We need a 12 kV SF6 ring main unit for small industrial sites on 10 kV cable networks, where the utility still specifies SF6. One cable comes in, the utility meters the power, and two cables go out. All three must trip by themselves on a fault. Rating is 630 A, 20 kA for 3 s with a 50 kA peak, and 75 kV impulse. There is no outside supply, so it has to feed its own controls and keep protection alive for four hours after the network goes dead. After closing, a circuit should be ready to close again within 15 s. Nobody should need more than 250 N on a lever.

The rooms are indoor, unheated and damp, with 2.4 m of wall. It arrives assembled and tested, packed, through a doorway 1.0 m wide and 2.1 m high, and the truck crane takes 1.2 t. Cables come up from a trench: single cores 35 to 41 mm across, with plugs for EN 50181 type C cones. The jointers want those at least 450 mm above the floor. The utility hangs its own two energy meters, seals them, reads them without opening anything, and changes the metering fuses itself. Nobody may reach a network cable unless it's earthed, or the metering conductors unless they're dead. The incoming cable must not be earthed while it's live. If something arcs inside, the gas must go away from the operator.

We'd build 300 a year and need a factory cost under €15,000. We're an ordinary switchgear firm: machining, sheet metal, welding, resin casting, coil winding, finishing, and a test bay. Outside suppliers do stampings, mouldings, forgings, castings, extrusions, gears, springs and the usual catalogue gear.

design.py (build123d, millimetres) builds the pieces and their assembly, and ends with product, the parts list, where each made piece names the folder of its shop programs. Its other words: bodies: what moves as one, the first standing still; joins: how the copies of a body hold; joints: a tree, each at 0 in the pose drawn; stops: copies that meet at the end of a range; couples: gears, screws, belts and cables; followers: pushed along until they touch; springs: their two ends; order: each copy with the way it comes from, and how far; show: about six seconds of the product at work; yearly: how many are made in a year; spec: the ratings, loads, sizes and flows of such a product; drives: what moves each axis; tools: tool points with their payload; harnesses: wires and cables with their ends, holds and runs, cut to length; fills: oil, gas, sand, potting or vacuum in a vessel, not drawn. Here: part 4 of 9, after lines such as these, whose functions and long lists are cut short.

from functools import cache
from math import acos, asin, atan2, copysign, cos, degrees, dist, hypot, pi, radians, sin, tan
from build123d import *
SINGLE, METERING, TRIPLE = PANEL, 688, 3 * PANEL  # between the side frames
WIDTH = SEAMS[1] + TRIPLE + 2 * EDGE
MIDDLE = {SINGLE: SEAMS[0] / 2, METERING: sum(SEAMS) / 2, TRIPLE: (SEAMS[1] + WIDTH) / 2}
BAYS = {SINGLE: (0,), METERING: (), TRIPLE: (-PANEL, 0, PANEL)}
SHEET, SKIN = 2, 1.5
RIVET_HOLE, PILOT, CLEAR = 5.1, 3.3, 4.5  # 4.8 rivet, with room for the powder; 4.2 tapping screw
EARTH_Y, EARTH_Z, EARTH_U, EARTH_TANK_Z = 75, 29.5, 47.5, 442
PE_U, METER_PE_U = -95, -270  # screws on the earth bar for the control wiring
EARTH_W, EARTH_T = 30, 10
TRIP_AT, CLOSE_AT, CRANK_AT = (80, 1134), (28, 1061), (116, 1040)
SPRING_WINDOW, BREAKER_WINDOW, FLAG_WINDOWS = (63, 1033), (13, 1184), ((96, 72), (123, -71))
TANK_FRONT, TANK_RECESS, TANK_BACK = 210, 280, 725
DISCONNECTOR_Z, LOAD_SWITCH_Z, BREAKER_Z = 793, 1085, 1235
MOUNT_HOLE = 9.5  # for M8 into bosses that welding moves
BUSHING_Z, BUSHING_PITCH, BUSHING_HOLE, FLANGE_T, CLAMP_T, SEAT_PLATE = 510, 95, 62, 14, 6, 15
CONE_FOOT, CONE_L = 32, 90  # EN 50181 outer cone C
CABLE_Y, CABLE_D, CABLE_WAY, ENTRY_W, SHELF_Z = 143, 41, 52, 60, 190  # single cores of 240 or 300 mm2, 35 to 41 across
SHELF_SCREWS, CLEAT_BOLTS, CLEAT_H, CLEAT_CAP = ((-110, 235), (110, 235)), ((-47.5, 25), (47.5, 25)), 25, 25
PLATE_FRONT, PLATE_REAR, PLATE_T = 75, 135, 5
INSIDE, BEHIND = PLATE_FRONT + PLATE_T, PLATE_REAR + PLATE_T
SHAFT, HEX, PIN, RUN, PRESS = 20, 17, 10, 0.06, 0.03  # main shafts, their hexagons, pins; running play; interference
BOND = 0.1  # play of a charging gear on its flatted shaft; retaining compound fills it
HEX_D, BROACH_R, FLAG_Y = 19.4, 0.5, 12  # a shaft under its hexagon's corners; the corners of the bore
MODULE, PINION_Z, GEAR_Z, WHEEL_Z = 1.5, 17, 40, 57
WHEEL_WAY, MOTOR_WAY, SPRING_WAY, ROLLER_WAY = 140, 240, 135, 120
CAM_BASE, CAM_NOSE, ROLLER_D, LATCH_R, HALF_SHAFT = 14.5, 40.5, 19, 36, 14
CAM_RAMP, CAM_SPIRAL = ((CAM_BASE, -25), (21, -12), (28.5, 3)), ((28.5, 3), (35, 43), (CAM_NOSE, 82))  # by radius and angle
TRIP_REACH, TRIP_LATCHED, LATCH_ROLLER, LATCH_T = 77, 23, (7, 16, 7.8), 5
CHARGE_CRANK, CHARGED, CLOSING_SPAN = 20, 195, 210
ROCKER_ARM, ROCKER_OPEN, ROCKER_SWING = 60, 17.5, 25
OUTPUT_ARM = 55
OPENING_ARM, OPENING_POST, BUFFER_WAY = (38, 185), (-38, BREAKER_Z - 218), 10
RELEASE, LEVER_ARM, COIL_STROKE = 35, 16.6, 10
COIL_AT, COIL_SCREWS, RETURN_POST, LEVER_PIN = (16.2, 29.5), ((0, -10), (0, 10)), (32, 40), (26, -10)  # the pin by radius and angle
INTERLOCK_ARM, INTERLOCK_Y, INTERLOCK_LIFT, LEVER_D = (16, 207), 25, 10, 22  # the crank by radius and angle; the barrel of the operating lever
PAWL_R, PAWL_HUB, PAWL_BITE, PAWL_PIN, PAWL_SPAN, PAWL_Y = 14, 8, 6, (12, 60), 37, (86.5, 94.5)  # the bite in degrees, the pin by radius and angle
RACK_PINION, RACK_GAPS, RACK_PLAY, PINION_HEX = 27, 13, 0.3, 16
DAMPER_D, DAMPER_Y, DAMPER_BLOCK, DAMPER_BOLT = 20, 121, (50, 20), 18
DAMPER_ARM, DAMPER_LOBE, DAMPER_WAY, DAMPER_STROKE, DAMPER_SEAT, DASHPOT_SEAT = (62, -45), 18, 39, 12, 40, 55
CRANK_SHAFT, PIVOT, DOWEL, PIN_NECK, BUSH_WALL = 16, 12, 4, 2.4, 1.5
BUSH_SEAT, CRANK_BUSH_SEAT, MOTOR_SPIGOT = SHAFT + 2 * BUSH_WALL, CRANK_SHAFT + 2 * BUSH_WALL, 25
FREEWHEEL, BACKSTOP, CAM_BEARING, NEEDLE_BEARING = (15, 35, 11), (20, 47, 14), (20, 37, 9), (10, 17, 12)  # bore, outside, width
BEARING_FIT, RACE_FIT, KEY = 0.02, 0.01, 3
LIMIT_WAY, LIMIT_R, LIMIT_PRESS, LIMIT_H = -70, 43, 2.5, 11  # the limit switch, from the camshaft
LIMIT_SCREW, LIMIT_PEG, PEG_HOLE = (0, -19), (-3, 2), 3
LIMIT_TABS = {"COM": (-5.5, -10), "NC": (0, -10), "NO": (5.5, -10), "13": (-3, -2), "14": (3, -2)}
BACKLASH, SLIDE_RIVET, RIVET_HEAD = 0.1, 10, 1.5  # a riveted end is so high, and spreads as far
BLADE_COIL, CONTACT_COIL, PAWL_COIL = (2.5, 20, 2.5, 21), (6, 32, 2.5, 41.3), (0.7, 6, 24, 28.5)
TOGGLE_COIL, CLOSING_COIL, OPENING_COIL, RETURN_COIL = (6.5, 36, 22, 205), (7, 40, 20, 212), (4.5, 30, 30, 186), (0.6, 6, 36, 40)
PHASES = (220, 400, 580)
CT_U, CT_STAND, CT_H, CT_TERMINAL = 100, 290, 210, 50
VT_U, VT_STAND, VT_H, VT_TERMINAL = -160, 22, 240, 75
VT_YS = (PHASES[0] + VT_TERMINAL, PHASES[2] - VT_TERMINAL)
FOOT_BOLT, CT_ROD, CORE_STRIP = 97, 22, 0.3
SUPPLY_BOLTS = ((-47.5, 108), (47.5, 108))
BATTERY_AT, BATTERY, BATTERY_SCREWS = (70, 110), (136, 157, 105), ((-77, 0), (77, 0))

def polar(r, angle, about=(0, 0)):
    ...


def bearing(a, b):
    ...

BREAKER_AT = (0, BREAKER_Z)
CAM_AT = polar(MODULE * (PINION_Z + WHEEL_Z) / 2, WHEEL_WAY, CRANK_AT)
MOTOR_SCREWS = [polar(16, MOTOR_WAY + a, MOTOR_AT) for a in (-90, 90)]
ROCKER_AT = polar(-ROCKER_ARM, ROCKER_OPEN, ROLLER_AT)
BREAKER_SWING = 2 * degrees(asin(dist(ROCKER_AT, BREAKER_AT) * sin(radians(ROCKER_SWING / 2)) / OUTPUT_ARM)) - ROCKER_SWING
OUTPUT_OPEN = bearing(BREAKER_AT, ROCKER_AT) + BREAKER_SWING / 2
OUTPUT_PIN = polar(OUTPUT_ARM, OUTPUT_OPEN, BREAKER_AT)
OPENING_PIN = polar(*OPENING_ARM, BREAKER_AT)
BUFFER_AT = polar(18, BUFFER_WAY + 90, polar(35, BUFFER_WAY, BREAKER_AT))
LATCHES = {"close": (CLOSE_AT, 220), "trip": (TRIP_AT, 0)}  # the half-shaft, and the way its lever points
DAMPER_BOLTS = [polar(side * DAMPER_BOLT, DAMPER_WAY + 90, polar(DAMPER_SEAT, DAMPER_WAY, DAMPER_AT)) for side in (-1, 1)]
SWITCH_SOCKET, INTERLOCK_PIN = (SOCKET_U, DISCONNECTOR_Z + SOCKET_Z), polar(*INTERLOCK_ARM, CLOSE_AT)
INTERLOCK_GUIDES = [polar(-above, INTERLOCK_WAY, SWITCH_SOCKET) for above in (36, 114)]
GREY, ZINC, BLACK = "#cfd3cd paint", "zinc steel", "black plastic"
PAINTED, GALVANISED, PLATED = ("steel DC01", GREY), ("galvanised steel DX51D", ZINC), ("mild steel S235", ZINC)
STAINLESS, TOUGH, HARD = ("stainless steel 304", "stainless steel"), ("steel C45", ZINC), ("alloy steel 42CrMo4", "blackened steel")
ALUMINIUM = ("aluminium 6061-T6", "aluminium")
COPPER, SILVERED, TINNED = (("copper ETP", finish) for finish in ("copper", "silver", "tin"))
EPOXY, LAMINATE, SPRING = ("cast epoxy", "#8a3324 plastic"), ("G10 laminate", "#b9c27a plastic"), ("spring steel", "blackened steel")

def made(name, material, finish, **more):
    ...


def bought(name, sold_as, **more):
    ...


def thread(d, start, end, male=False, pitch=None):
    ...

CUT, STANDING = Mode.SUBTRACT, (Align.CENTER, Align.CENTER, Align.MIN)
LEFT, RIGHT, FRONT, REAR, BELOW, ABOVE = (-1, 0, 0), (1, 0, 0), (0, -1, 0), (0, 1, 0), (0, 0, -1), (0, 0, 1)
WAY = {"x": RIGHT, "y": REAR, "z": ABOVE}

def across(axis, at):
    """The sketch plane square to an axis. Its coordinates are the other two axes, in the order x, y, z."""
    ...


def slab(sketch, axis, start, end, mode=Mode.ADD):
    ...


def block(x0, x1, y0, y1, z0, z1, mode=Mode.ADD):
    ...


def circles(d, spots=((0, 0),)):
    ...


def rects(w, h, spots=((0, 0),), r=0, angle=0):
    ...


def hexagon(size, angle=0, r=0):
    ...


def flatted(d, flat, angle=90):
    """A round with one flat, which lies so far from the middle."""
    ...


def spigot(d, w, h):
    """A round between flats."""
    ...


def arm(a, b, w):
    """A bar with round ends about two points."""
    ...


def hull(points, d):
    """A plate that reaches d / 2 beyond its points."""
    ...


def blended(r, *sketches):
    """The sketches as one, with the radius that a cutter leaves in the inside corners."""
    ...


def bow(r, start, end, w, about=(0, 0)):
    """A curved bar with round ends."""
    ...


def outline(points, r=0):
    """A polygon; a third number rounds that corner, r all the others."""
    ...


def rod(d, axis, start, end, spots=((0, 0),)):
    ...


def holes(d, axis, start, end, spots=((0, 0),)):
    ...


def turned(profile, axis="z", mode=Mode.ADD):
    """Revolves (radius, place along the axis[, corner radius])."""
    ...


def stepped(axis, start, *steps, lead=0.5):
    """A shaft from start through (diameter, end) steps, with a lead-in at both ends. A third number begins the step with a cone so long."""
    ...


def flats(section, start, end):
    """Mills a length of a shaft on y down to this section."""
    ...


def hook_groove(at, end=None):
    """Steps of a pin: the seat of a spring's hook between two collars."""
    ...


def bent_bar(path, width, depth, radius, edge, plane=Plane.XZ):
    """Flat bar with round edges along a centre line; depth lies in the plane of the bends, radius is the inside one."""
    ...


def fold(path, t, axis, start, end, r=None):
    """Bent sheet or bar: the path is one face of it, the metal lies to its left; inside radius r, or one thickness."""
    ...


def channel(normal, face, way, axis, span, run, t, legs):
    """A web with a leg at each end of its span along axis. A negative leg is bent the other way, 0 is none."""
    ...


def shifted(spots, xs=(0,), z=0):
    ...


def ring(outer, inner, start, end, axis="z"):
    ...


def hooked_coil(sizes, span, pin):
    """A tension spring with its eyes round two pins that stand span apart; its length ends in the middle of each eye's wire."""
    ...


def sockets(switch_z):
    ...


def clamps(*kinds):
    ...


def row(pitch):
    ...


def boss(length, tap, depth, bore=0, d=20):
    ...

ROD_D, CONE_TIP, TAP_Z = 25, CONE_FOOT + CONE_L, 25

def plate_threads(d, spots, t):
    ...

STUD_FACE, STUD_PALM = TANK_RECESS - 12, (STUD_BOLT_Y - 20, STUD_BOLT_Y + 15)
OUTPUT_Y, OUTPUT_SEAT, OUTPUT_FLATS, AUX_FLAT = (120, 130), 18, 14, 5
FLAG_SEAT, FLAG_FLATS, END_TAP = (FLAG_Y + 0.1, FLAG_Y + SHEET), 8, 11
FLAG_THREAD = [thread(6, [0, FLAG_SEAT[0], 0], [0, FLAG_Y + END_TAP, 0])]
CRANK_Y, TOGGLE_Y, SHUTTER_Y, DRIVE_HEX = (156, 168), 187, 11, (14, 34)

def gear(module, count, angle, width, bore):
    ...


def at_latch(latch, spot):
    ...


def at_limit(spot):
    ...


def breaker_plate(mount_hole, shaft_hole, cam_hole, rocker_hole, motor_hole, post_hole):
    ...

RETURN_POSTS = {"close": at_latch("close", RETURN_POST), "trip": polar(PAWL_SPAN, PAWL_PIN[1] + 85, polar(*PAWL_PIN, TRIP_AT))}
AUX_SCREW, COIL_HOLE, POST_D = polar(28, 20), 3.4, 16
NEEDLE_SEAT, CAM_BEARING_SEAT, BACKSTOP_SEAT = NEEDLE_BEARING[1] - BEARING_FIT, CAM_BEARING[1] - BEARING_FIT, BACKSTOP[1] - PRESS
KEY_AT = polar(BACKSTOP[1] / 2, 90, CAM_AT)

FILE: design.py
@made("Breaker front plate", *PLATED, threads=plate_threads(4, shifted([AUX_SCREW], z=BREAKER_Z), PLATE_T) + plate_threads(3, [at_limit(LIMIT_SCREW)], PLATE_T)
      + plate_threads(5, INTERLOCK_GUIDES[1:], PLATE_T))
def make_breaker_front_plate():
    with BuildPart() as p:
        breaker_plate(9, PIVOT, CAM_BEARING_SEAT, PIVOT, 44, POST_D)
        holes(PEG_HOLE, "y", 0, PLATE_T, [at_limit(LIMIT_SCREW), at_limit(LIMIT_PEG)])
        holes(PIN, "y", 0, PLATE_T, [OPENING_POST])
        holes(5, "y", 0, PLATE_T, INTERLOCK_GUIDES[1:])
        holes(4, "y", 0, PLATE_T, shifted([AUX_SCREW], z=BREAKER_Z))
        for latch, (centre, way) in LATCHES.items():
            holes(COIL_HOLE, "y", 0, PLATE_T, [at_latch(latch, spot) for spot in shifted(COIL_SCREWS, COIL_AT[:1], COIL_AT[1])])
            holes(DOWEL, "y", 0, PLATE_T, [RETURN_POSTS[latch]])
            slab(bow(LEVER_PIN[0], way + LEVER_PIN[1] - RELEASE + 1, way + LEVER_PIN[1] - 1.1, 5, centre), "y", 0, PLATE_T, CUT)
    return p.part


@made("Breaker rear plate", *PLATED)
def make_breaker_rear_plate():
    with BuildPart() as p:
        breaker_plate(MOUNT_HOLE, SHAFT, BACKSTOP_SEAT, PIN, MOTOR_SPIGOT, PIVOT)
        slab(rects(KEY, KEY, [KEY_AT]), "y", 0, PLATE_T, CUT)
        holes(PIN, "y", 0, PLATE_T, [BUFFER_AT])
        holes(9, "y", 0, PLATE_T, DAMPER_BOLTS)
        holes(CLEAR, "y", 0, PLATE_T, MOTOR_SCREWS)
    return p.part


ROCKER_Y, CAM_Y0, THRUST_Y, LATCH_Y, GEAR_Y, WHEEL_Y = 95, 104, 113, 120, 144, 155
CHARGE_Y, CLOSING_Y, OPENING_Y, LEVER_Y, RETURN_Y, BLOCKER_Y = 62, 41, 96.5, 58, {"close": 86, "trip": 83.3}, 8.5
BACKSTOP_Y, LATCH_HEX, KNOB_SHAFT, KNOB_FLAT, GEAR_BORE, GEAR_FLAT = 129, 22, 8, 3, 14, 5.5
WHEEL_SEAT, HAND_CLUTCH, CRANK_PILOT = (WHEEL_Y, WHEEL_Y + 14), (38, 38 + FREEWHEEL[2]), (8, 22)  # the pilot: diameter and tip
CHARGE_T, CAM_T, BLOCKER_SEAT, BLOCKER_SQUARE = 10, 8, (BLOCKER_Y + 0.1, BLOCKER_Y + SKIN), 9
CHARGE_SEAT, CAM_SEAT, LATCH_SEAT = (CHARGE_Y, CHARGE_Y + CHARGE_T), (INSIDE + 2, CAM_Y0 + CAM_T), (LATCH_Y, BACKSTOP_Y)


@made("Camshaft", *TOUGH)
def make_camshaft():
    """Cam and latch arm are pressed up to its collar from both ends."""
    with BuildPart() as p:
        stepped("y", CHARGE_Y, (HEX_D, CHARGE_SEAT[1]), (CAM_BEARING[0] + RACE_FIT, CAM_SEAT[0]), (22.8, CAM_SEAT[1]), (25, BACKSTOP_Y),
                (BACKSTOP[0] + BEARING_FIT, BACKSTOP_Y + BACKSTOP[2]), (SHAFT - 0.2, WHEEL_Y), (18.3, WHEEL_SEAT[1]), lead=1.5)
        for size, seat in ((HEX, CHARGE_SEAT), (SHAFT, CAM_SEAT), (LATCH_HEX, LATCH_SEAT), (PINION_HEX, WHEEL_SEAT)):
            flats(hexagon(size + PRESS), *seat)
    return p.part


@made("Closing cam", *HARD)
def make_closing_cam():
    """A ramp shuts the gap; a slow spiral then loads the contact springs, in step with the closing spring's torque.
    It dwells, and has run clear of the roller at rest, so the breaker trips free."""
    start, crest, dwell = CAM_RAMP[0][1], CAM_SPIRAL[-1][1], 10
    nose = crest + dwell
    with BuildPart() as p:
        with BuildSketch(across("y", 0)) as s:
            with BuildLine():
                ThreePointArc(*(polar(CAM_BASE, a) for a in (nose, 200, start)))
                for flank in (CAM_RAMP, CAM_SPIRAL):
                    ThreePointArc(*(polar(*spot) for spot in flank))
                CenterArc((0, 0), CAM_NOSE, crest, dwell)
                Line(polar(CAM_NOSE, nose), polar(CAM_BASE, nose))
            make_face()
            for corner, r in ((CAM_RAMP[0], 12), (CAM_SPIRAL[0], 10), ((CAM_NOSE, nose), 1.5), ((CAM_BASE, nose), 5.5)):
                fillet(s.vertices().sort_by_distance((*polar(*corner), 0))[0], r)
            add(hexagon(SHAFT, r=BROACH_R), mode=CUT)
        extrude(amount=CAM_T, dir=WAY["y"])
    return p.part


def caught_at(pivot, latch, reach, radius):
    """The angle at which a roller at that reach, turning clockwise, comes to rest on a latch of that radius."""
    d = dist(pivot, latch)
    return bearing(pivot, latch) + degrees(acos((reach**2 + d**2 - (radius + LATCH_ROLLER[1] / 2) ** 2) / (2 * reach * d)))


LATCH_TIP, ROLLER_SEAT = polar(LATCH_R, caught_at(CAM_AT, CLOSE_AT, LATCH_R, HALF_SHAFT / 2) + CHARGED), 6


@made("Closing latch arm", *HARD)
def make_closing_latch_arm():
    """Its roller rests on the closing half-shaft with 360 N."""
    with BuildPart() as p:
        slab(blended(5.5, circles(36), arm((0, 0), LATCH_TIP, 14)), "y", 0, LATCH_T)
        holes(ROLLER_SEAT, "y", 0, LATCH_T, [LATCH_TIP])
        slab(hexagon(LATCH_HEX, r=BROACH_R), "y", 0, LATCH_T, CUT)
    return p.part


@made("Charging crank", *HARD)
def make_charging_crank():
    pin = polar(CHARGE_CRANK, SPRING_WAY)
    with BuildPart() as p:
        rod(32, "y", 0, CHARGE_T)
        slab(arm((0, 0), pin, 22), "y", 0, CHARGE_T)
        holes(PIVOT, "y", 0, CHARGE_T, [pin])
        slab(hexagon(HEX, r=BROACH_R), "y", 0, CHARGE_T, CUT)
    return p.part


@made("Crank pin", *HARD, threads=FLAG_THREAD)
def make_crank_pin():
    with BuildPart() as p:
        stepped("y", FLAG_SEAT[0], *hook_groove(CLOSING_Y, CHARGE_Y - 3), (19, CHARGE_Y), (PIVOT + PRESS, CHARGE_SEAT[1]))
        flats(rects(SHAFT, FLAG_FLATS), *FLAG_SEAT)
        holes(6, "y", FLAG_Y, FLAG_Y + END_TAP)
    return p.part


def flag_hole():
    return spigot(PIVOT + 0.2, SHAFT, FLAG_FLATS + 0.1)


@made("Spring flag", "aluminium 5052-H32", "yellow paint")
def make_spring_flag():
    pin, way = polar(CHARGE_CRANK, SPRING_WAY), bearing(CAM_AT, SPRING_WINDOW) + CHARGED
    with BuildPart() as p:
        slab(arm(pin, polar(34, way), 16), "y", 0, SHEET)
        rod(20, "y", 0, SHEET, [pin])
        slab(Pos(pin) * flag_hole(), "y", 0, SHEET, CUT)
    return p.part


@made("Breaker flag", "aluminium 5052-H32", "white paint")
def make_breaker_flag():
    way = bearing(BREAKER_AT, BREAKER_WINDOW)
    with BuildPart() as p:
        slab(outline([polar(22, way + BREAKER_SWING / 2 + 180), polar(64, way - 12), polar(64, way + BREAKER_SWING / 2), polar(64, way + BREAKER_SWING + 12)], 4), "y", 0, SHEET)
        slab(flag_hole(), "y", 0, SHEET, CUT)
    return p.part


SHORT_POST = (16, 4)  # the hexagon: across flats, high


@made("Spring post long", *TOUGH)
def make_spring_post_long():
    """Both plates bear it against the closing spring."""
    with BuildPart() as p:
        stepped("y", CLOSING_Y - 7, *hook_groove(CLOSING_Y), (POST_D - RUN, INSIDE + 0.2), (19, PLATE_REAR), (PIVOT + PRESS, BEHIND))
    return p.part


@made("Spring post short", *TOUGH, set=True)
def make_spring_post_short():
    """Riveted into its plate."""
    with BuildPart() as p:
        stepped("z", -PLATE_T - RIVET_HEAD, (PIN + 2 * RIVET_HEAD, -PLATE_T), (PIN - RUN, 0), (PIN, OPENING_Y - INSIDE + 4), (PIN + 2, OPENING_Y - INSIDE + 6))
        slab(hexagon(SHORT_POST[0]), "z", 0, SHORT_POST[1])
    return p.part


@bought("Buffer", "polyurethane spring 20 x 14, for a 10 mm pin, 90 Shore A", material="rubber PU", finish="#c8641e rubber", grams=4)
def make_buffer():
    return ring(20, PIN - 0.3, 0, 14)


DAMPER, DAMPER_BODY = "hydraulic shock absorber M20 x 1.5, stroke 12.5, 41 J, with sprung rod and steel button", (8.5, 88.5)


@bought("Opening damper", DAMPER, material="steel", finish="blackened steel", grams=140, threads=[thread(DAMPER_D, *([0, 0, z] for z in DAMPER_BODY), True, 1.5)])
def make_opening_damper():
    """Takes the 31 J of a trip over the last 11 degrees of the shaft; the buffer is only the rest."""
    with BuildPart() as p:
        stepped("z", DAMPER_BODY[0], (DAMPER_D, DAMPER_BODY[1]), lead=1)
        holes(6.1, "z", DAMPER_BODY[0], 51)
    return p.part


@bought("Opening damper rod", DAMPER, material="hardened steel", finish="steel", grams=22)
def make_opening_damper_rod():
    with BuildPart() as p:
        stepped("z", 0, (17, 8), (6, 50))
    return p.part


@made("Closing spring", *SPRING)
def make_closing_spring():
    """Pulls: 510 N at rest, 1870 N at dead centre, 47 J. Latched, it turns the camshaft with 9 N m."""
    return hooked_coil(CLOSING_COIL, CLOSING_SPAN, PIN)


@made("Opening spring", *SPRING)
def make_opening_spring():
    """Pulls: 360 N open, which holds the poles against the gas on their bellows; 620 N shut."""
    return hooked_coil(OPENING_COIL, dist(OPENING_POST, OPENING_PIN), PIN)


@made("Return spring", *SPRING)
def make_return_spring():
    """Pulls: 2 N at rest."""
    return hooked_coil(RETURN_COIL, dist(polar(*LEVER_PIN), RETURN_POST), PIN_NECK)


TRIP_CAUGHT = caught_at(ROCKER_AT, TRIP_AT, TRIP_REACH, PAWL_R)
ROCKER_NOSE = polar(TRIP_REACH, TRIP_CAUGHT - TRIP_LATCHED)


@made("Rocker", *HARD)
def make_rocker():
    """The roller on its nose rests on the trip pawl two degrees short of the cam's full lift."""
    roller = polar(ROCKER_ARM, ROCKER_OPEN)
    with BuildPart() as p:
        slab(blended(6.5, arm((0, 0), roller, 21), arm(roller, ROCKER_NOSE, 14)), "y", 0, 8)
        holes(PIVOT, "y", 0, 8)
        holes(PIN, "y", 0, 8, [roller])
        holes(ROLLER_SEAT, "y", 0, 8, [ROCKER_NOSE])
    return p.part


@bought("Latch roller", "needle track roller RSTO5, 7 x 16 x 7.8", material="bearing steel", finish="steel", grams=8.5)
def make_latch_roller():
    bore, outside, width = LATCH_ROLLER
    return ring(outside, bore, -0.1 - width, -0.1, "y")


def roller_stud(seat):
    """It is pressed into an arm whose face is y = 0."""
    bore, _, width = LATCH_ROLLER
    with BuildPart() as p:
        stepped("y", -width - 1.7, (13, -width - 0.2), (bore - RACE_FIT, 0), (ROLLER_SEAT + BEARING_FIT, seat))
    return p.part


@made("Trip roller pin", *HARD)
def make_trip_roller_pin():
    return roller_stud(8)


@made("Latch roller pin", *HARD)
def make_latch_roller_pin():
    return roller_stud(LATCH_T)

@made("Trip pawl", *HARD)
def make_trip_pawl():
    """Loose on the trip shaft. The closing roller lifts it by its ramp while the shaft stands still, and it falls in again within 3 ms.
    Its land is concentric with the shaft, whose dog turns it away to trip."""
    edge = bearing(TRIP_AT, polar(TRIP_REACH, TRIP_CAUGHT, ROCKER_AT)) % 360 + PAWL_BITE
    ramp, pin = edge + degrees(acos(PAWL_HUB / PAWL_R)), polar(*PAWL_PIN)
    flank = PAWL_PIN[1] - degrees(acos((PAWL_HUB - DOWEL) / PAWL_PIN[0]))
    with BuildPart() as p:
        with BuildSketch(across("y", PAWL_Y[0])):
            with BuildLine():
                arcs = [CenterArc((0, 0), PAWL_R, edge - 25, 25), CenterArc((0, 0), PAWL_HUB, ramp, flank + 360 - ramp), CenterArc(pin, DOWEL, flank, 125)]
                for before, after in zip(arcs, arcs[1:] + arcs[:1]):
                    Line(before @ 1, after @ 0)
            make_face()
        extrude(amount=PAWL_Y[1] - PAWL_Y[0], dir=WAY["y"])
        holes(PIN + RUN / 2, "y", *PAWL_Y)
        holes(DOWEL, "y", *PAWL_Y, [pin])
    return p.part


@made("Pawl spring", *SPRING)
def make_pawl_spring():
    """Pulls: 8 N at rest. It returns the pawl, and through the dog the trip shaft."""
    return hooked_coil(PAWL_COIL, PAWL_SPAN, PIN_NECK)


@bought("Pawl spacer", "plain bush 10 x 14 x 6, bronze", material="sintered bronze", finish="bronze", grams=3)
def make_pawl_spacer():
    return ring(HALF_SHAFT, PIN + RUN / 2, 0, 6, "y")


@made("Rocker shaft", *TOUGH, threads=[thread(6, [0, BLOCKER_SEAT[0], 0], [0, BLOCKER_Y + END_TAP, 0])])
def make_rocker_shaft():
    """A square on its end drives the socket blocker."""
    with BuildPart() as p:
        stepped("y", BLOCKER_SEAT[0], (PIVOT - RUN, INSIDE + 0.2), (16, ROCKER_Y), (PIVOT + PRESS, THRUST_Y + 6), (PIVOT - RUN, PLATE_REAR - 0.2), (PIN - RUN, BEHIND), lead=0.3)
        flats(rects(BLOCKER_SQUARE, BLOCKER_SQUARE), *BLOCKER_SEAT)
        holes(6, "y", BLOCKER_Y, BLOCKER_Y + END_TAP)
    return p.part


@made("Socket blocker", *ALUMINIUM)
def make_socket_blocker():
    """Swings in front of the switch socket while the breaker is shut. It tapers, to be light at the tip."""
    socket = sockets(DISCONNECTOR_Z)[0]
    way = bearing(ROCKER_AT, socket) - ROCKER_SWING + 1
    tip = polar(dist(ROCKER_AT, socket), way)
    with BuildPart() as p:
        slab(outline([polar(12, way - 90), polar(5, way - 90, tip), polar(5, way + 90, tip), polar(12, way + 90)]), "y", 0, SKIN)
        rod(28, "y", 0, SKIN, [(0, 0), tip])
        slab(spigot(PIVOT + 0.2, BLOCKER_SQUARE + 0.05, BLOCKER_SQUARE + 0.05), "y", 0, SKIN, CUT)
    return p.part


INTERLOCK_EYE = polar(INTERLOCK_ARM[0], INTERLOCK_ARM[1] - LATCHES["close"][1])


@made("Interlock crank", *PLATED, threads=plate_threads(5, [INTERLOCK_EYE], PLATE_T))
def make_interlock_crank():
    with BuildPart() as p:
        slab(arm((0, 0), INTERLOCK_EYE, 13), "y", 0, PLATE_T)
        holes(5, "y", 0, PLATE_T, [INTERLOCK_EYE])
        slab(flatted(KNOB_SHAFT, KNOB_FLAT), "y", 0, PLATE_T, CUT)
    return p.part


@made("Closing link", *ALUMINIUM)
def make_closing_link():
    """It hangs on the interlock crank, which must lift it. Its keyhole rises past the bare hexagon of the switch socket, but not past a lever:
    the closing half-shaft then stops after 4 of the 9 degrees that free the latch."""
    socket = dist(INTERLOCK_PIN, SWITCH_SOCKET)
    with BuildPart() as p:
        slab(arm((-1, 0), (socket, 0), 14), "y", -1.5, 1.5)
        slab(arm((socket, 0), (socket + INTERLOCK_LIFT - 2, 0), LEVER_D + 11), "y", -1.5, 1.5)
        slab(rects(INTERLOCK_LIFT + 7, 8, [(INTERLOCK_LIFT / 2 + 0.45, 0)], 1.5), "y", -1.5, 1.5, CUT)
        holes(LEVER_D + 1, "y", -1.5, 1.5, [(socket, 0)])
        for at, w in (*((dist(INTERLOCK_PIN, guide), 6.2) for guide in INTERLOCK_GUIDES), (socket, 17)):
            slab(arm((at, 0), (at + INTERLOCK_LIFT, 0), w), "y", -1.5, 1.5, CUT)
    return p.part


LINK_POST = PLATE_FRONT - INTERLOCK_Y


@bought("Link post", "hexagon spacer M5 x 50, 10 across flats, male and female", material="steel", finish=ZINC, grams=33,
        threads=[thread(5, [0, 0, 0], [0, 0, -8], True), thread(5, [0, 0, LINK_POST], [0, 0, LINK_POST - 10])])
def make_link_post():
    with BuildPart() as p:
        stepped("z", -8, (5, 1))
        slab(hexagon(10), "z", 0, LINK_POST)
        holes(5, "z", LINK_POST - 10, LINK_POST)
    return p.part


@bought("Cam roller", "needle track roller RSTO6, 10 x 19 x 9.8", material="bearing steel", finish="steel", grams=13)
def make_cam_roller():
    return ring(ROLLER_D, PIN, ROCKER_Y + 8.1, THRUST_Y - 0.1, "y")


@bought("Roller pin", "hardened dowel pin ISO 8734 10 m6 x 24, 60 HRC", material="bearing steel", finish="steel", grams=15)
def make_roller_pin():
    with BuildPart() as p:
        stepped("y", ROCKER_Y, (PIN + 0.01, THRUST_Y + 6))
    return p.part


@made("Output pin", *HARD)
def make_output_pin():
    with BuildPart() as p:
        stepped("y", THRUST_Y - 0.5, (PIVOT, OUTPUT_Y[0]), (PIN + PRESS, OUTPUT_Y[1]))
    return p.part


@made("Opening pin", *HARD)
def make_opening_pin():
    with BuildPart() as p:
        stepped("y", OPENING_Y - 7, *hook_groove(OPENING_Y, OUTPUT_Y[0]), (PIN + PRESS, OUTPUT_Y[1]))
    return p.part


FORK_WAY, FORK_GAP, FORK_ROOT, KEEPER_SEAT = bearing(ROCKER_AT, OUTPUT_PIN), PIVOT / 2 + 0.1, 93, 11
KEEPER = Rot(0, 90 - FORK_WAY, 0) * Pos(-FORK_GAP - DOWEL / 2 - 0.2, 3, FORK_ROOT - KEEPER_SEAT)


@made("Rocker lever", *HARD)
def make_rocker_lever():
    """The rocker's rear cheek. Its finger drives the output pin; a dowel on the pin's other side keeps the blocker over the socket while a pole is shut."""
    roller = polar(ROCKER_ARM, ROCKER_OPEN)
    corners = ((FORK_ROOT + 25, 19, 4), (FORK_ROOT + 25, FORK_GAP, 2), (FORK_ROOT, FORK_GAP, 5.5), (FORK_ROOT, -15, 3), (0, -4, 0))
    fork = [(*polar(side, FORK_WAY - 90, polar(along, FORK_WAY)), r) for along, side, r in corners]
    with BuildPart() as p:
        slab(blended(6.5, arm((0, 0), roller, 21), outline([roller, *fork])), "y", 0, 6)
        holes(PIVOT, "y", 0, 6)
        holes(PIN, "y", 0, 6, [roller])
        with Locations(KEEPER):
            Cylinder(DOWEL / 2, KEEPER_SEAT, align=STANDING, mode=CUT)
            Cone(DOWEL / 2 - 0.1, 0, 1.15, rotation=(180, 0, 0), align=STANDING, mode=CUT)  # the drill's point
    return p.part


@made("Output crank", *TOUGH)
def make_output_crank():
    pins = polar(OUTPUT_ARM, OUTPUT_OPEN), polar(*OPENING_ARM)
    with BuildPart() as p:
        rod(34, "y", *OUTPUT_Y)
        for pin in pins:
            slab(arm((0, 0), pin, 22), "y", *OUTPUT_Y)
        slab(arm((0, 0), polar(40, BUFFER_WAY), 16), "y", *OUTPUT_Y)
        slab(hull([(0, 0), pins[0], polar(*DAMPER_ARM)], DAMPER_LOBE), "y", *OUTPUT_Y)
        holes(PIN, "y", *OUTPUT_Y, pins)
        slab(spigot(OUTPUT_SEAT, SHAFT, OUTPUT_FLATS), "y", *OUTPUT_Y, CUT)
    return p.part


NOTCH, NOTCH_WAY = (LATCH_Y - 1, PLATE_REAR - 0.2), bearing(CLOSE_AT, CAM_AT) - LATCHES["close"][1] + 67
DOG_Y, DOG_WAY = PAWL_Y[1] + 4, PAWL_PIN[1] + degrees(asin(DOWEL / PAWL_PIN[0]))


def release_shaft(shoulder):
    """It runs in needle bearings; the flat takes knob and levers."""
    race = PIN - RACE_FIT
    stepped("y", -6, (KNOB_SHAFT + PRESS, LEVER_Y + 8), (race, shoulder + 0.2), (HALF_SHAFT, PLATE_REAR - 0.2), (race, PLATE_REAR + NEEDLE_BEARING[2]))
    block(-5, 5, -6, LEVER_Y + 8, KNOB_FLAT, 5, CUT)


@made("Closing half-shaft", *HARD)
def make_closing_half_shaft():
    """Half of it is milled away where the latch's roller passes."""
    with BuildPart() as p:
        release_shaft(INSIDE)
        slab(rects(20, 20, [polar(10, NOTCH_WAY)], angle=NOTCH_WAY), "y", *NOTCH, CUT)
    return p.part


@made("Trip half-shaft", *HARD)
def make_trip_half_shaft():
    """It carries the trip pawl, and drives it by a cross pin."""
    with BuildPart() as p:
        release_shaft(PAWL_Y[1])
        with Locations(Location((0, DOG_Y, 0), (0, 90 - DOG_WAY, 0))):
            Cylinder(DOWEL / 2, 2 * HALF_SHAFT, mode=CUT)
    return p.part


@bought("Needle bearing", "needle roller bearing NK10/12, 10 x 17 x 12", material="bearing steel", finish="steel", grams=10)
def make_needle_bearing():
    bore, outside, width = NEEDLE_BEARING
    return ring(outside, bore, 0, width)


@made("Release lever", *PLATED)
def make_release_lever():
    with BuildPart() as p:
        rod(15, "y", 0, 8)
        slab(arm((0, 0), polar(LEVER_ARM, RELEASE / 2), 5), "y", 0, 8)
        rod(8, "y", 0, 8, [polar(LEVER_ARM, RELEASE / 2)])
        slab(arm((0, 0), polar(*LEVER_PIN), 9), "y", 0, 8)
        holes(DOWEL, "y", 0, 8, [polar(*LEVER_PIN)])
        slab(flatted(KNOB_SHAFT, KNOB_FLAT), "y", 0, 8, CUT)
    return p.part


def release_knob():
    with BuildPart() as p:
        turned([(0, -5), (11, -5), (11, 8, 2), (0, 8)])
        slab(arm((0, -7), (0, 7), 5), "z", 7, 15)
        slab(flatted(KNOB_SHAFT, KNOB_FLAT), "z", -5, 6, CUT)
    return p.part


@bought("Trip knob", "bar knob 22, for an 8 mm shaft with flat, red", material="PA6", finish="#b0282a plastic", grams=6)
def make_trip_knob():
    return release_knob()


@bought("Closing knob", "bar knob 22, for an 8 mm shaft with flat, green", material="PA6", finish="#5f7a55 plastic", grams=6)
def make_closing_knob():
    return release_knob()


COIL = "breaker release solenoid 24 V, 120 W for 0.1 s, 25 N over 10 mm"


@bought("Release solenoid", COIL, material="zinc steel", finish=ZINC, grams=96, threads=[thread(3, [0, y, 0], [0, y, 3.5]) for _, y in COIL_SCREWS])
def make_release_solenoid():
    with BuildPart() as p:
        block(-14, 14, -19.5, 19.5, 0, 24)
        block(-14, 14, -17.9, 17.9, 4, 22.4, CUT)
        rod(20, "y", -18, 18, [(0, 13)])
        holes(10.1, "y", -17.9, 19.5, [(0, 13)])
        holes(4.1, "y", -19.5, -17.9, [(0, 13)])
        holes(3, "z", 0, 4, COIL_SCREWS)
    return p.part


@bought("Release plunger", COIL, material="nickel-plated steel", finish="steel", grams=27)
def make_release_plunger():
    with BuildPart() as p:
        rod(10, "y", COIL_STROKE - 17.9, 45, [(0, 13)])
        rod(4, "y", -20.5, 0, [(0, 13)])
    return p.part


@made("Crank shaft", *TOUGH)
def make_crank_shaft():
    """Hand and motor each drive it through a freewheel, so that neither turns the other."""
    seat = FREEWHEEL[0] + BEARING_FIT
    with BuildPart() as p:
        stepped("y", CRANK_PILOT[1], (CRANK_PILOT[0] - RUN, HAND_CLUTCH[0]), (seat, HAND_CLUTCH[1]), (CRANK_SHAFT - RUN, INSIDE + 1.7), (20, PLATE_REAR - 1.7),
                (CRANK_SHAFT - RUN, GEAR_Y - 0.5), (seat, WHEEL_Y), (GEAR_BORE - BOND, WHEEL_Y + 15))
        block(-7, 7, WHEEL_Y, WHEEL_Y + 15, GEAR_FLAT - BOND / 2, 8, CUT)
    return p.part


CRANK_SOCKET_BORES = ((FREEWHEEL[1] - BEARING_FIT, HAND_CLUTCH[0]), (FREEWHEEL[1] - 5, HAND_CLUTCH[0] - 1))


@made("Crank socket", *TOUGH)
def make_crank_socket():
    with BuildPart() as p:
        stepped("y", DRIVE_HEX[0], (14.8, DRIVE_HEX[1]), (FREEWHEEL[1] + 6, HAND_CLUTCH[1]), lead=1)
        flats(hexagon(13), *DRIVE_HEX)
        for d, floor in CRANK_SOCKET_BORES:
            holes(d, "y", floor, HAND_CLUTCH[1])
        holes(CRANK_PILOT[0], "y", DRIVE_HEX[0], HAND_CLUTCH[1])
    return p.part


WHEEL_GAP = (WHEEL_WAY + 180 + 31 * 360 / WHEEL_Z, 5 * 360 / WHEEL_Z)  # the middle and the angle of five teeth


@made("Charging wheel", *HARD)
def make_charging_wheel():
    """Five teeth are cut away. The pinion runs out of mesh 7 degrees past dead centre, so that neither hand nor motor can load the latch."""
    (way, angle), root = WHEEL_GAP, MODULE * (WHEEL_Z - 2.5)
    with BuildSketch() as gap:
        add(outline([(0, 0), polar(root, way - angle / 2), polar(root, way + angle / 2)]))
        Circle(root / 2, mode=CUT)
    with BuildPart() as p:
        add(gear(MODULE, WHEEL_Z, WHEEL_WAY + 180, 14, hexagon(PINION_HEX, r=BROACH_R)))
        slab(gap.sketch, "y", 0, 14, CUT)
    return p.part


PINION_TOOTH, TIP_BEVEL = WHEEL_WAY + 180 / PINION_Z, (2, 30, 3)  # the bevel starts so many degrees ahead of the tooth's middle; its slope; the length of the cut


def tip_bevels():
    """Where each tooth's bevel starts, and the way that it runs."""
    ahead, slope, _ = TIP_BEVEL
    angles = [PINION_TOOTH + ahead + i * 360 / PINION_Z for i in range(PINION_Z)]
    return [(polar(MODULE * (PINION_Z + 2) / 2, angle), angle - 90 - slope) for angle in angles]


@made("Charging pinion", *HARD)
def make_charging_pinion():
    """Its tips are bevelled on their idle side, so that the wheel's first tooth cannot butt on one as it comes back into mesh."""
    length = TIP_BEVEL[2]
    with BuildPart() as p:
        add(gear(MODULE, PINION_Z, PINION_TOOTH, 14, flatted(GEAR_BORE, GEAR_FLAT)))
        for start, way in tip_bevels():
            slab(rects(length, 1.5, [polar(0.75, way + 90, polar(length / 2 - 0.5, way, start))], angle=way), "y", 0, 14, CUT)
    return p.part


@made("Middle gear", *HARD)
def make_middle_gear():
    return gear(MODULE, GEAR_Z, MOTOR_WAY, 10, circles(FREEWHEEL[1] - BEARING_FIT))


@made("Motor pinion", *HARD)
def make_motor_pinion():
    return gear(MODULE, PINION_Z, MOTOR_WAY + 180 + 180 / PINION_Z, 10, flatted(8 + BOND, 3 + BOND / 2))


@bought("Freewheel", "sprag freewheel bearing CSK15, 15 x 35 x 11, 17 N m", material="bearing steel", finish="steel", grams=55)
def make_freewheel():
    """Carries 9 N m, and lets the crank shaft run ahead as the breaker closes."""
    bore, outside, width = FREEWHEEL
    return ring(outside, bore, 0, width, "y")


SPRAG_BEARING, BACKSTOP_RACE = "sprag freewheel bearing CSK20 PP, 20 x 47 x 14, 50 N m, with keyway", 28


@bought("Backstop", SPRAG_BEARING, material="bearing steel", finish="steel", grams=78)
def make_backstop():
    """The camshaft's rear bearing, pressed and keyed into its plate; it keeps a half-charged spring from running back."""
    _, outside, width = BACKSTOP
    with BuildPart() as p:
        add(ring(outside, BACKSTOP_RACE + 0.1, 0, width))
        slab(rects(KEY, KEY, [(0, outside / 2)]), "z", 0, width, CUT)
    return p.part


@bought("Backstop inner ring", SPRAG_BEARING, material="bearing steel", finish="steel", grams=32)
def make_backstop_inner_ring():
    return ring(BACKSTOP_RACE, BACKSTOP[0], 0, BACKSTOP[2])


@bought("Backstop key", "parallel key DIN 6885 B 3 x 3 x 8", material="steel C45", finish="steel", grams=0.6)
def make_backstop_key():
    with BuildPart() as p:
        slab(rects(KEY, KEY), "z", 0, 8)
    return p.part


@bought("Camshaft bearing", "flanged ball bearing F6904-2RS, 20 x 37 x 9", material="bearing steel", finish="steel", grams=40)
def make_camshaft_bearing():
    bore, outside, width = CAM_BEARING
    with BuildPart() as p:
        stepped("z", 2 - width, (outside, 0), (outside + 3, 2), lead=0.3)
        holes(bore, "z", 2 - width, 2)
    return p.part


LIMIT_SWITCH = "limit switch 30 x 16 x 11, one changeover and one make contact, 250 V 10 A, sprung plunger, for one M3 screw and a peg"


@bought("Limit switch", LIMIT_SWITCH, material="PBT-GF30 V0", finish=BLACK, grams=8)
def make_limit_switch():
    """Cuts the motor and readies the closing coil once the charging crank has passed dead centre. Its plunger points to -x."""
    with BuildPart() as p:
        slab(rects(16, 30, [(0, -9)], 2), "z", 0, LIMIT_H)
        rod(PEG_HOLE - 0.1, "z", -3, 0, [LIMIT_PEG])
        slab(rects(0.5, 4.8, LIMIT_TABS.values()), "z", LIMIT_H, LIMIT_H + 7)
        holes(3.2, "z", 0, LIMIT_H, [LIMIT_SCREW])
        holes(5.1, "x", -8, 1 + LIMIT_PRESS, [(0, 6)])
    return p.part


@bought("Limit switch plunger", LIMIT_SWITCH, material="acetal (POM)", finish="red plastic", grams=0.5)
def make_limit_switch_plunger():
    length = LIMIT_R - CHARGE_CRANK - 11 + LIMIT_PRESS
    with BuildPart() as p:
        rod(5, "x", -length, 0, [(0, 6)])
        fillet(p.edges().sort_by(Axis.X)[0], 2.4)
    return p.part


MOTOR = "spring-charging gear motor 42 x 117, 24 V 70 W, 60 rpm, 5 N m"


@bought("Charging motor", MOTOR, material="steel and zinc", finish="grey zinc steel", grams=690, threads=[thread(4, [0, y, 0], [0, y, -8]) for y in (-16, 16)])
def make_charging_motor():
    with BuildPart() as p:
        stepped("z", -117, (41.8, -50), (42, 0), (MOTOR_SPIGOT, 2.5))
        holes(8.1, "z", -10, 2.5)
        holes(4, "z", -8, 0, [(0, -16), (0, 16)])
    return p.part


@bought("Charging motor shaft", MOTOR, material="steel C45", finish="steel", grams=12)
def make_charging_motor_shaft():
    with BuildPart() as p:
        stepped("y", -10, (8, 22))
        block(-4, 4, 6, 22, 3, 4, CUT)
    return p.part


AUXILIARY = "rotary auxiliary switch, one break, one make and one changeover contact, 220 V 5 A"


@bought("Auxiliary switch", AUXILIARY, material="PA6-GF30 V0", finish=BLACK, grams=70)
def make_auxiliary_switch():
    with BuildPart() as p:
        rod(40, "z", 0, 40)
        slab(arm((0, 0), AUX_SCREW, 12), "z", 0, 3)
        clamps("auxiliary")
        holes(16.1, "z", 0, 40)
        holes(24.4, "z", 4.8, 35.2)
        holes(CLEAR, "z", 0, 3, [AUX_SCREW])
    return p.part


@bought("Auxiliary switch rotor", AUXILIARY, material="PA6-GF30 V0", finish="white plastic", grams=6)
def make_auxiliary_switch_rotor():
    with BuildPart() as p:
        stepped("z", 2, (16, 5), (24, 35), (16, 41))
        slab(flatted(PIVOT, AUX_FLAT + RUN / 2), "z", 2, 41, CUT)
    return p.part


# ================================================================ cable compartments
PLUG_LEG, PLUG_END = TANK_RECESS - CABLE_Y, 205
ELBOW_Z, ELBOW_FACE, ELBOW_CONE = 255, 70, 48


@bought("Supply lead", "screened lead 12 kV 35 mm2, made up with an EN 50181 type C tee and a type A elbow", material="rubber EPDM", finish="black rubber", grams=2300,
        threads=[thread(16, [0, 0, CONE_TIP], [0, 0, CONE_TIP - 25], True)])
def make_supply_lead():
    elbow = (0, ELBOW_Z - BUSHING_Z)
    with BuildPart() as p:
        turned([(0, CONE_FOOT), (39, CONE_FOOT, 3), (39, PLUG_END - 25, 6), (28, PLUG_END, 6), (0, PLUG_END)])
        with Locations(Location((0, 0, PLUG_LEG), (90, 0, 0))):
            Cone(30, 18, 150, align=STANDING)
        rod(24, "y", elbow[1], 0, [(0, PLUG_LEG)])
        rod(52, "z", ELBOW_FACE, PLUG_LEG + 22, [elbow])
        turned([(0, CONE_FOOT), (27.3, CONE_FOOT), (22.3, CONE_TIP), (8, CONE_TIP), (8, CONE_TIP - 25), (0, CONE_TIP - 25)], mode=CUT)
        with Locations((*elbow, ELBOW_FACE)):
            Cone(15.75, 15, ELBOW_CONE, align=STANDING, mode=CUT)
    return p.part


def cable_entry(width):
    return arm(*row(BUSHING_PITCH)[::2], width)


@bought("Cable grommet", "rubber entry grommet for a slot 250 x 60, three cones to be cut on site", material="rubber", finish="black rubber", grams=110)
def make_cable_grommet():
    with BuildPart() as p:
        slab(cable_entry(ENTRY_W), "z", 0, SHEET)
        slab(cable_entry(ENTRY_W + 12), "z", SHEET, 2 * SHEET)
        for r, foot, mode in ((26, 2 * SHEET, Mode.ADD), (24, 0, CUT)):
            with Locations(*((u, 0, foot) for u, _ in row(BUSHING_PITCH))):
                Cone(r, r - 10, 30, align=STANDING, mode=mode)
    return p.part


@made("Cable shelf", "aluminium 5052-H32", "aluminium")
def make_cable_shelf():
    with BuildPart() as p:
        fold([(CABLE_Y - 48, SHELF_Z - 3), (TANK_RECESS, SHELF_Z - 3), (TANK_RECESS, SHELF_Z + 60)], 3, "x", -135, 135)
        holes(CABLE_WAY, "z", SHELF_Z - 3, SHELF_Z, shifted(row(BUSHING_PITCH), z=CABLE_Y))
        holes(9, "z", SHELF_Z - 3, SHELF_Z, shifted(CLEAT_BOLTS, z=CABLE_Y))
        holes(7, "y", TANK_RECESS - 3, TANK_RECESS, SHELF_SCREWS)
        block(EARTH_U - 18, EARTH_U + 18, TANK_RECESS - 27, TANK_RECESS, SHELF_Z - 3, SHELF_Z + 60, CUT)
    return p.part


CLEAT, CAP_BOLTS = "split cable cleat, three cables of 35 to 41 at 95", [(u, -CLEAT_H / 2) for u, _ in CLEAT_BOLTS]


def cleat_half(depth):
    """Its seats are shallower than half a cable, so that the bolts squeeze the sheath."""
    block(-BUSHING_PITCH - 32, BUSHING_PITCH + 32, 0, depth, -CLEAT_H, 0)
    holes(CABLE_D, "z", -CLEAT_H, 0, shifted(row(BUSHING_PITCH), z=copysign(4, -depth)))


@bought("Cable cleat", CLEAT + ", base with brass inserts", material="PA6-GF30 V0", finish=BLACK, grams=240, threads=[thread(8, [u, 0, z], [u, 18, z]) for u, z in CAP_BOLTS])
def make_cable_cleat():
    with BuildPart() as p:
        cleat_half(35)
        holes(8, "y", 0, 18, CAP_BOLTS)
        holes(9, "z", -CLEAT_H, 0, CLEAT_BOLTS)
    return p.part


@bought("Cleat cap", CLEAT + ", cap", material="PA6-GF30 V0", finish=BLACK, grams=160)
def make_cleat_cap():
    with BuildPart() as p:
        cleat_half(-CLEAT_CAP)
        holes(9, "y", -CLEAT_CAP, 0, CAP_BOLTS)
    return p.part


@bought("Ring CT", "three-phase ring current transformer 600/5, 10P10, windows 52, with a sensor core a phase for a fault indicator", material="cast resin",
        finish="#5a2a20 plastic", grams=3400, threads=[thread(8, [u, y, 0], [u, y, 15]) for u, y in CLEAT_BOLTS])
def make_ring_ct():
    with BuildPart() as p:
        rod(90, "z", 0, 55, row(BUSHING_PITCH))
        block(-BUSHING_PITCH, BUSHING_PITCH, -35, 35, 0, 30)
        clamps("ring CT", "fault sensors")
        holes(CABLE_WAY, "z", 0, 55, row(BUSHING_PITCH))
        holes(8, "z", 0, 15, CLEAT_BOLTS)
    return p.part


@bought("Supply VT", "screened supply voltage transformer pair, 10/0.22/0.1 kV 1 kVA, with fuses", material="cast resin", finish="#4a4a4a paint", grams=42000)
def make_supply_vt():
    with BuildPart() as p:
        block(-150, 150, 96, 262, VT_STAND, VT_STAND + 5)
        slab(rects(300, 142, [(0, 191)], 15), "z", VT_STAND + 5, ELBOW_Z - 35)
        slab(rects(260, 80, [(0, ELBOW_Z - 10)], 8), "y", TANK_RECESS - ELBOW_FACE, 262)
        with Locations(*(Location((u, TANK_RECESS - ELBOW_FACE, ELBOW_Z), (90, 0, 0)) for u, _ in row(BUSHING_PITCH))):
            Cone(16.25, 15.5, ELBOW_CONE, align=STANDING)  # EN 50181 outer cone A
        holes(9, "z", VT_STAND, VT_STAND + 5, SUPPLY_BOLTS)
        clamps("supply VT")
    return p.part


@bought("Battery", "sealed lead-acid battery module 24 V 7 Ah, with a 15 A fuse and screw clamps", material="steel and lead", finish="dark grey paint", grams=5600)
def make_battery():
    """It floats on the DC bus, and keeps relays, coils and locks alive for six hours without the busbar."""
    w, d, h = BATTERY
    with BuildPart() as p:
        slab(rects(w, d, r=3), "z", 0, h)
        slab(rects(w + 36, 40, r=3), "z", 0, SHEET)
        holes(7, "z", 0, SHEET, BATTERY_SCREWS)
        clamps("battery")
    return p.part


def stand(span, run, top, taps, axis="x"):
    """A channel, welded to the floor."""
    with BuildPart() as p:
        channel("z", top, -1, axis, span, run, 4, (top - SHEET, top - SHEET))
        holes(8, "z", top - 4, top, taps)
    return p.part


def stand_threads(top, taps):
    return [thread(8, [u, y, top], [u, y, top - 4]) for u, y in taps]


@made("Supply VT stand", "mild steel S235", GREY, threads=stand_threads(VT_STAND, SUPPLY_BOLTS))
def make_supply_vt_stand():
    return stand((-135, 135), (94, 262), VT_STAND, SUPPLY_BOLTS)


EARTH_POINTS = [MIDDLE[width] + EARTH_U for width in MIDDLE]
PE_POINTS = [MIDDLE[width] + x + PE_U for width in MIDDLE for x in BAYS[width]] + [MIDDLE[METERING] + METER_PE_U]


@made("Earth bar", *COPPER, threads=[thread(6, [x, 0, EARTH_T], [x, 0, 0]) for x in PE_POINTS])
def make_earth_bar():
    with BuildPart() as p:
        block(8, WIDTH - 8, -EARTH_W / 2, EARTH_W / 2, 0, EARTH_T)
        holes(9, "z", 0, EARTH_T, [(x, 0) for x in EARTH_POINTS])
        holes(6, "z", 0, EARTH_T, [(x, 0) for x in PE_POINTS])
        holes(11, "z", 0, EARTH_T, [(MIDDLE[width] + x - EARTH_U, 0) for width in MIDDLE for x in BAYS[width]])  # cable screens and station earth
    return p.part


STRAP_Y, STRAP_Z = STUD_FACE - EARTH_T / 2, EARTH_Z + 1.5 * EARTH_T
STRAP_PATH = [(EARTH_Y - 15, STRAP_Z), (STRAP_Y, STRAP_Z), (STRAP_Y, EARTH_TANK_Z + 13)]


@made("Earth strap", *TINNED)
def make_earth_strap():
    with BuildPart() as p:
        bent_bar(STRAP_PATH, EARTH_W, EARTH_T, EARTH_T, 0, Plane.YZ)
        holes(9, "z", STRAP_Z - EARTH_T, STRAP_Z + EARTH_T, [(0, EARTH_Y)])
        holes(9, "y", STRAP_Y - EARTH_T, STRAP_Y + EARTH_T, [(0, EARTH_TANK_Z)])
    return p.part


# ================================================================ metering circuit
CT_FEET, VT_FEET = ((-FOOT_BOLT, 0), (FOOT_BOLT, 0)), ((-88, 0), (88, 0))
CT_TAPS = [(CT_U + u, y) for y in PHASES[::2] for u, _ in CT_FEET]
VT_TAPS = [(VT_U + u, y) for y in VT_YS for u, _ in VT_FEET]
CT_EYE, VT_EYE, VT_INSERT = 75, 117, 25
FOOT_TABS, FOOT_TAB_W, FOOT_TAB_IN = (-50, 50), 20, 32
BOX_SUNK = 6  # a terminal box in the resin
CT_BEND, VT_CORE_Z = CT_EYE + CT_TERMINAL, VT_EYE - 46


@made("CT stand", "mild steel S235", GREY, threads=stand_threads(CT_STAND, CT_TAPS))
def make_ct_stand():
    with BuildPart() as p:
        add(stand((PHASES[0] - 75, PHASES[2] + 75), (CT_U - 120, CT_U + 120), CT_STAND, CT_TAPS, "y"))
        holes(13.5, "z", CT_STAND - 4, CT_STAND, [(CT_U, PHASES[1])])
    return p.part


@made("VT stand", "mild steel S235", GREY, threads=stand_threads(VT_STAND, VT_TAPS))
def make_vt_stand():
    return stand((VT_U - 112, VT_U + 112), (PHASES[0] - 30, PHASES[2] + 30), VT_STAND, VT_TAPS)


def foot_plate(w, d, feet):
    """Four tabs lean out of it, and are cast into the resin."""
    root = d / 2 - FOOT_TAB_IN
    with BuildPart() as p:
        slab(rects(w, d, r=8), "z", 0, 5)
        slab(rects(FOOT_TAB_W + 10, 2 * FOOT_TAB_IN + 20, [(u, side * d / 2) for u in FOOT_TABS for side in (-1, 1)]), "z", 0, 5, CUT)
        for u in FOOT_TABS:
            tip = polar(FOOT_TAB_IN - 2, 60, (root, 0))
            fold([(-tip[0], tip[1]), (-root, 0), (root, 0), tip], 5, "x", u - FOOT_TAB_W / 2, u + FOOT_TAB_W / 2)
        holes(9, "z", 0, 5, feet)
    return p.part


@made("CT foot", *PLATED)
def make_ct_foot():
    return foot_plate(220, 130, CT_FEET)


@made("VT foot", *PLATED)
def make_vt_foot():
    return foot_plate(204, 200, VT_FEET)


@made("CT primary", *COPPER, threads=[thread(12, [u, 0, CT_H], [u, 0, CT_H - 22]) for u in (-CT_TERMINAL, CT_TERMINAL)])
def make_ct_primary():
    with BuildPart() as p:
        add(ct_loop())
        holes(12, "z", CT_H - 22, CT_H, [(-CT_TERMINAL, 0), (CT_TERMINAL, 0)])
    return p.part


def ct_loop():
    with BuildPart() as p:
        with BuildLine(Plane.XZ):
            Line((-CT_TERMINAL, CT_H), (-CT_TERMINAL, CT_BEND))
            ThreePointArc((-CT_TERMINAL, CT_BEND), (0, CT_EYE), (CT_TERMINAL, CT_BEND))
            Line((CT_TERMINAL, CT_BEND), (CT_TERMINAL, CT_H))
        with BuildSketch(Plane.XY.offset(CT_H)):
            with Locations((-CT_TERMINAL, 0)):
                Circle(CT_ROD / 2)
        sweep()
    return p.part


@made("CT core", "grain-oriented electrical steel", "steel")
def make_ct_core():
    return ring(90, 56, -15, 15)


CT_RING, LEAD_D = Location((0, 0, CT_EYE), (0, 90, 0)), 3
CT_BOX, VT_BOX = Location((0, -65, CT_EYE), (90, 0, 0)), Location(Plane((75, 0, VT_EYE), REAR, RIGHT))
CT_LEADS, VT_LEADS = [(x, BOX_SUNK - 65, 0) for x in (-8, 8)], [(75 - BOX_SUNK, 0, z) for z in (39, -39)]  # their tips, soldered to the terminal box


def terminal_box(width):
    with BuildPart() as p:
        slab(rects(width, 28, r=3), "z", -BOX_SUNK, 16)
        clamps("secondary")
    return p.part


TERMINAL_BOX = "two brass screw clamps 6 mm2 under a sealable cover, for casting in"


@bought("CT terminal box", f"secondary terminal box 44 x 28, {TERMINAL_BOX}", material="brass and PBT", finish=BLACK, grams=50)
def make_ct_terminal_box():
    return terminal_box(44)


@bought("VT terminal box", f"secondary terminal box 90 x 28, {TERMINAL_BOX}", material="brass and PBT", finish=BLACK, grams=90)
def make_vt_terminal_box():
    return terminal_box(90)


@made("CT winding", "copper winding", "copper")
def make_ct_winding():
    """600/5 A."""
    with BuildPart() as p:
        add(ring(98, 48, -19, 19))
        rod(LEAD_D, "y", CT_LEADS[0][1], -46, [lead[::2] for lead in CT_LEADS])
        add(make_ct_core(), mode=CUT)
        holes(LEAD_D, "y", -50, -44)  # for the core's earth wire
    return p.part


@made("CT body", *EPOXY)
def make_ct_body():
    with BuildPart() as p:
        slab(rects(168, 130, r=15), "z", 5, CT_H - 5)
        fillet(p.edges().group_by(Axis.Z)[-1], 10)
        for insert in (ct_loop(), CT_RING * make_ct_winding(), CT_RING * make_ct_core(), CT_BOX * make_ct_terminal_box(), make_ct_foot()):
            add(insert, mode=CUT)
    return p.part


@made("VT core", "grain-oriented electrical steel", "steel")
def make_vt_core():
    """It rests on the foot, which earths it."""
    with BuildPart() as p:
        slab(rects(172, 132, [(0, VT_CORE_Z)], 44), "x", -27.5, 27.5)
        slab(rects(92, 52, [(0, VT_CORE_Z)], 4), "x", -27.5, 27.5, CUT)
    return p.part


@made("VT secondary", "copper winding", "copper")
def make_vt_secondary():
    """100 V."""
    with BuildPart() as p:
        add(ring(78, 69, -42, 42))
        rod(LEAD_D, "x", 36, VT_LEADS[0][0], [lead[1:] for lead in VT_LEADS])
    return p.part


@made("VT primary", "copper winding", "copper")
def make_vt_primary():
    """10 kV at 1.1 T. A foil lead runs to each terminal."""
    top = VT_H - VT_INSERT - VT_EYE
    with BuildPart() as p:
        add(ring(124, 88, -28, 28))
        for side in (-1, 1):
            slab(outline([(y, side * z) for y, z in ((60, 24), (70, 24), (70, VT_TERMINAL - 1), (top, VT_TERMINAL - 1), (top, VT_TERMINAL + 1),
                                                     (68, VT_TERMINAL + 1), (68, 26), (60, 26))]), "x", -2, 2)
    return p.part


VT_COIL = Location((0, 0, VT_EYE), (90, 0, 0))
VT_TERMINALS = ((0, -VT_TERMINAL), (0, VT_TERMINAL))


@made("VT terminal", "brass C360", "brass", threads=[thread(8, [0, 0, VT_INSERT], [0, 0, VT_INSERT - 18])])
def make_vt_terminal():
    return boss(VT_INSERT, 8, 18)
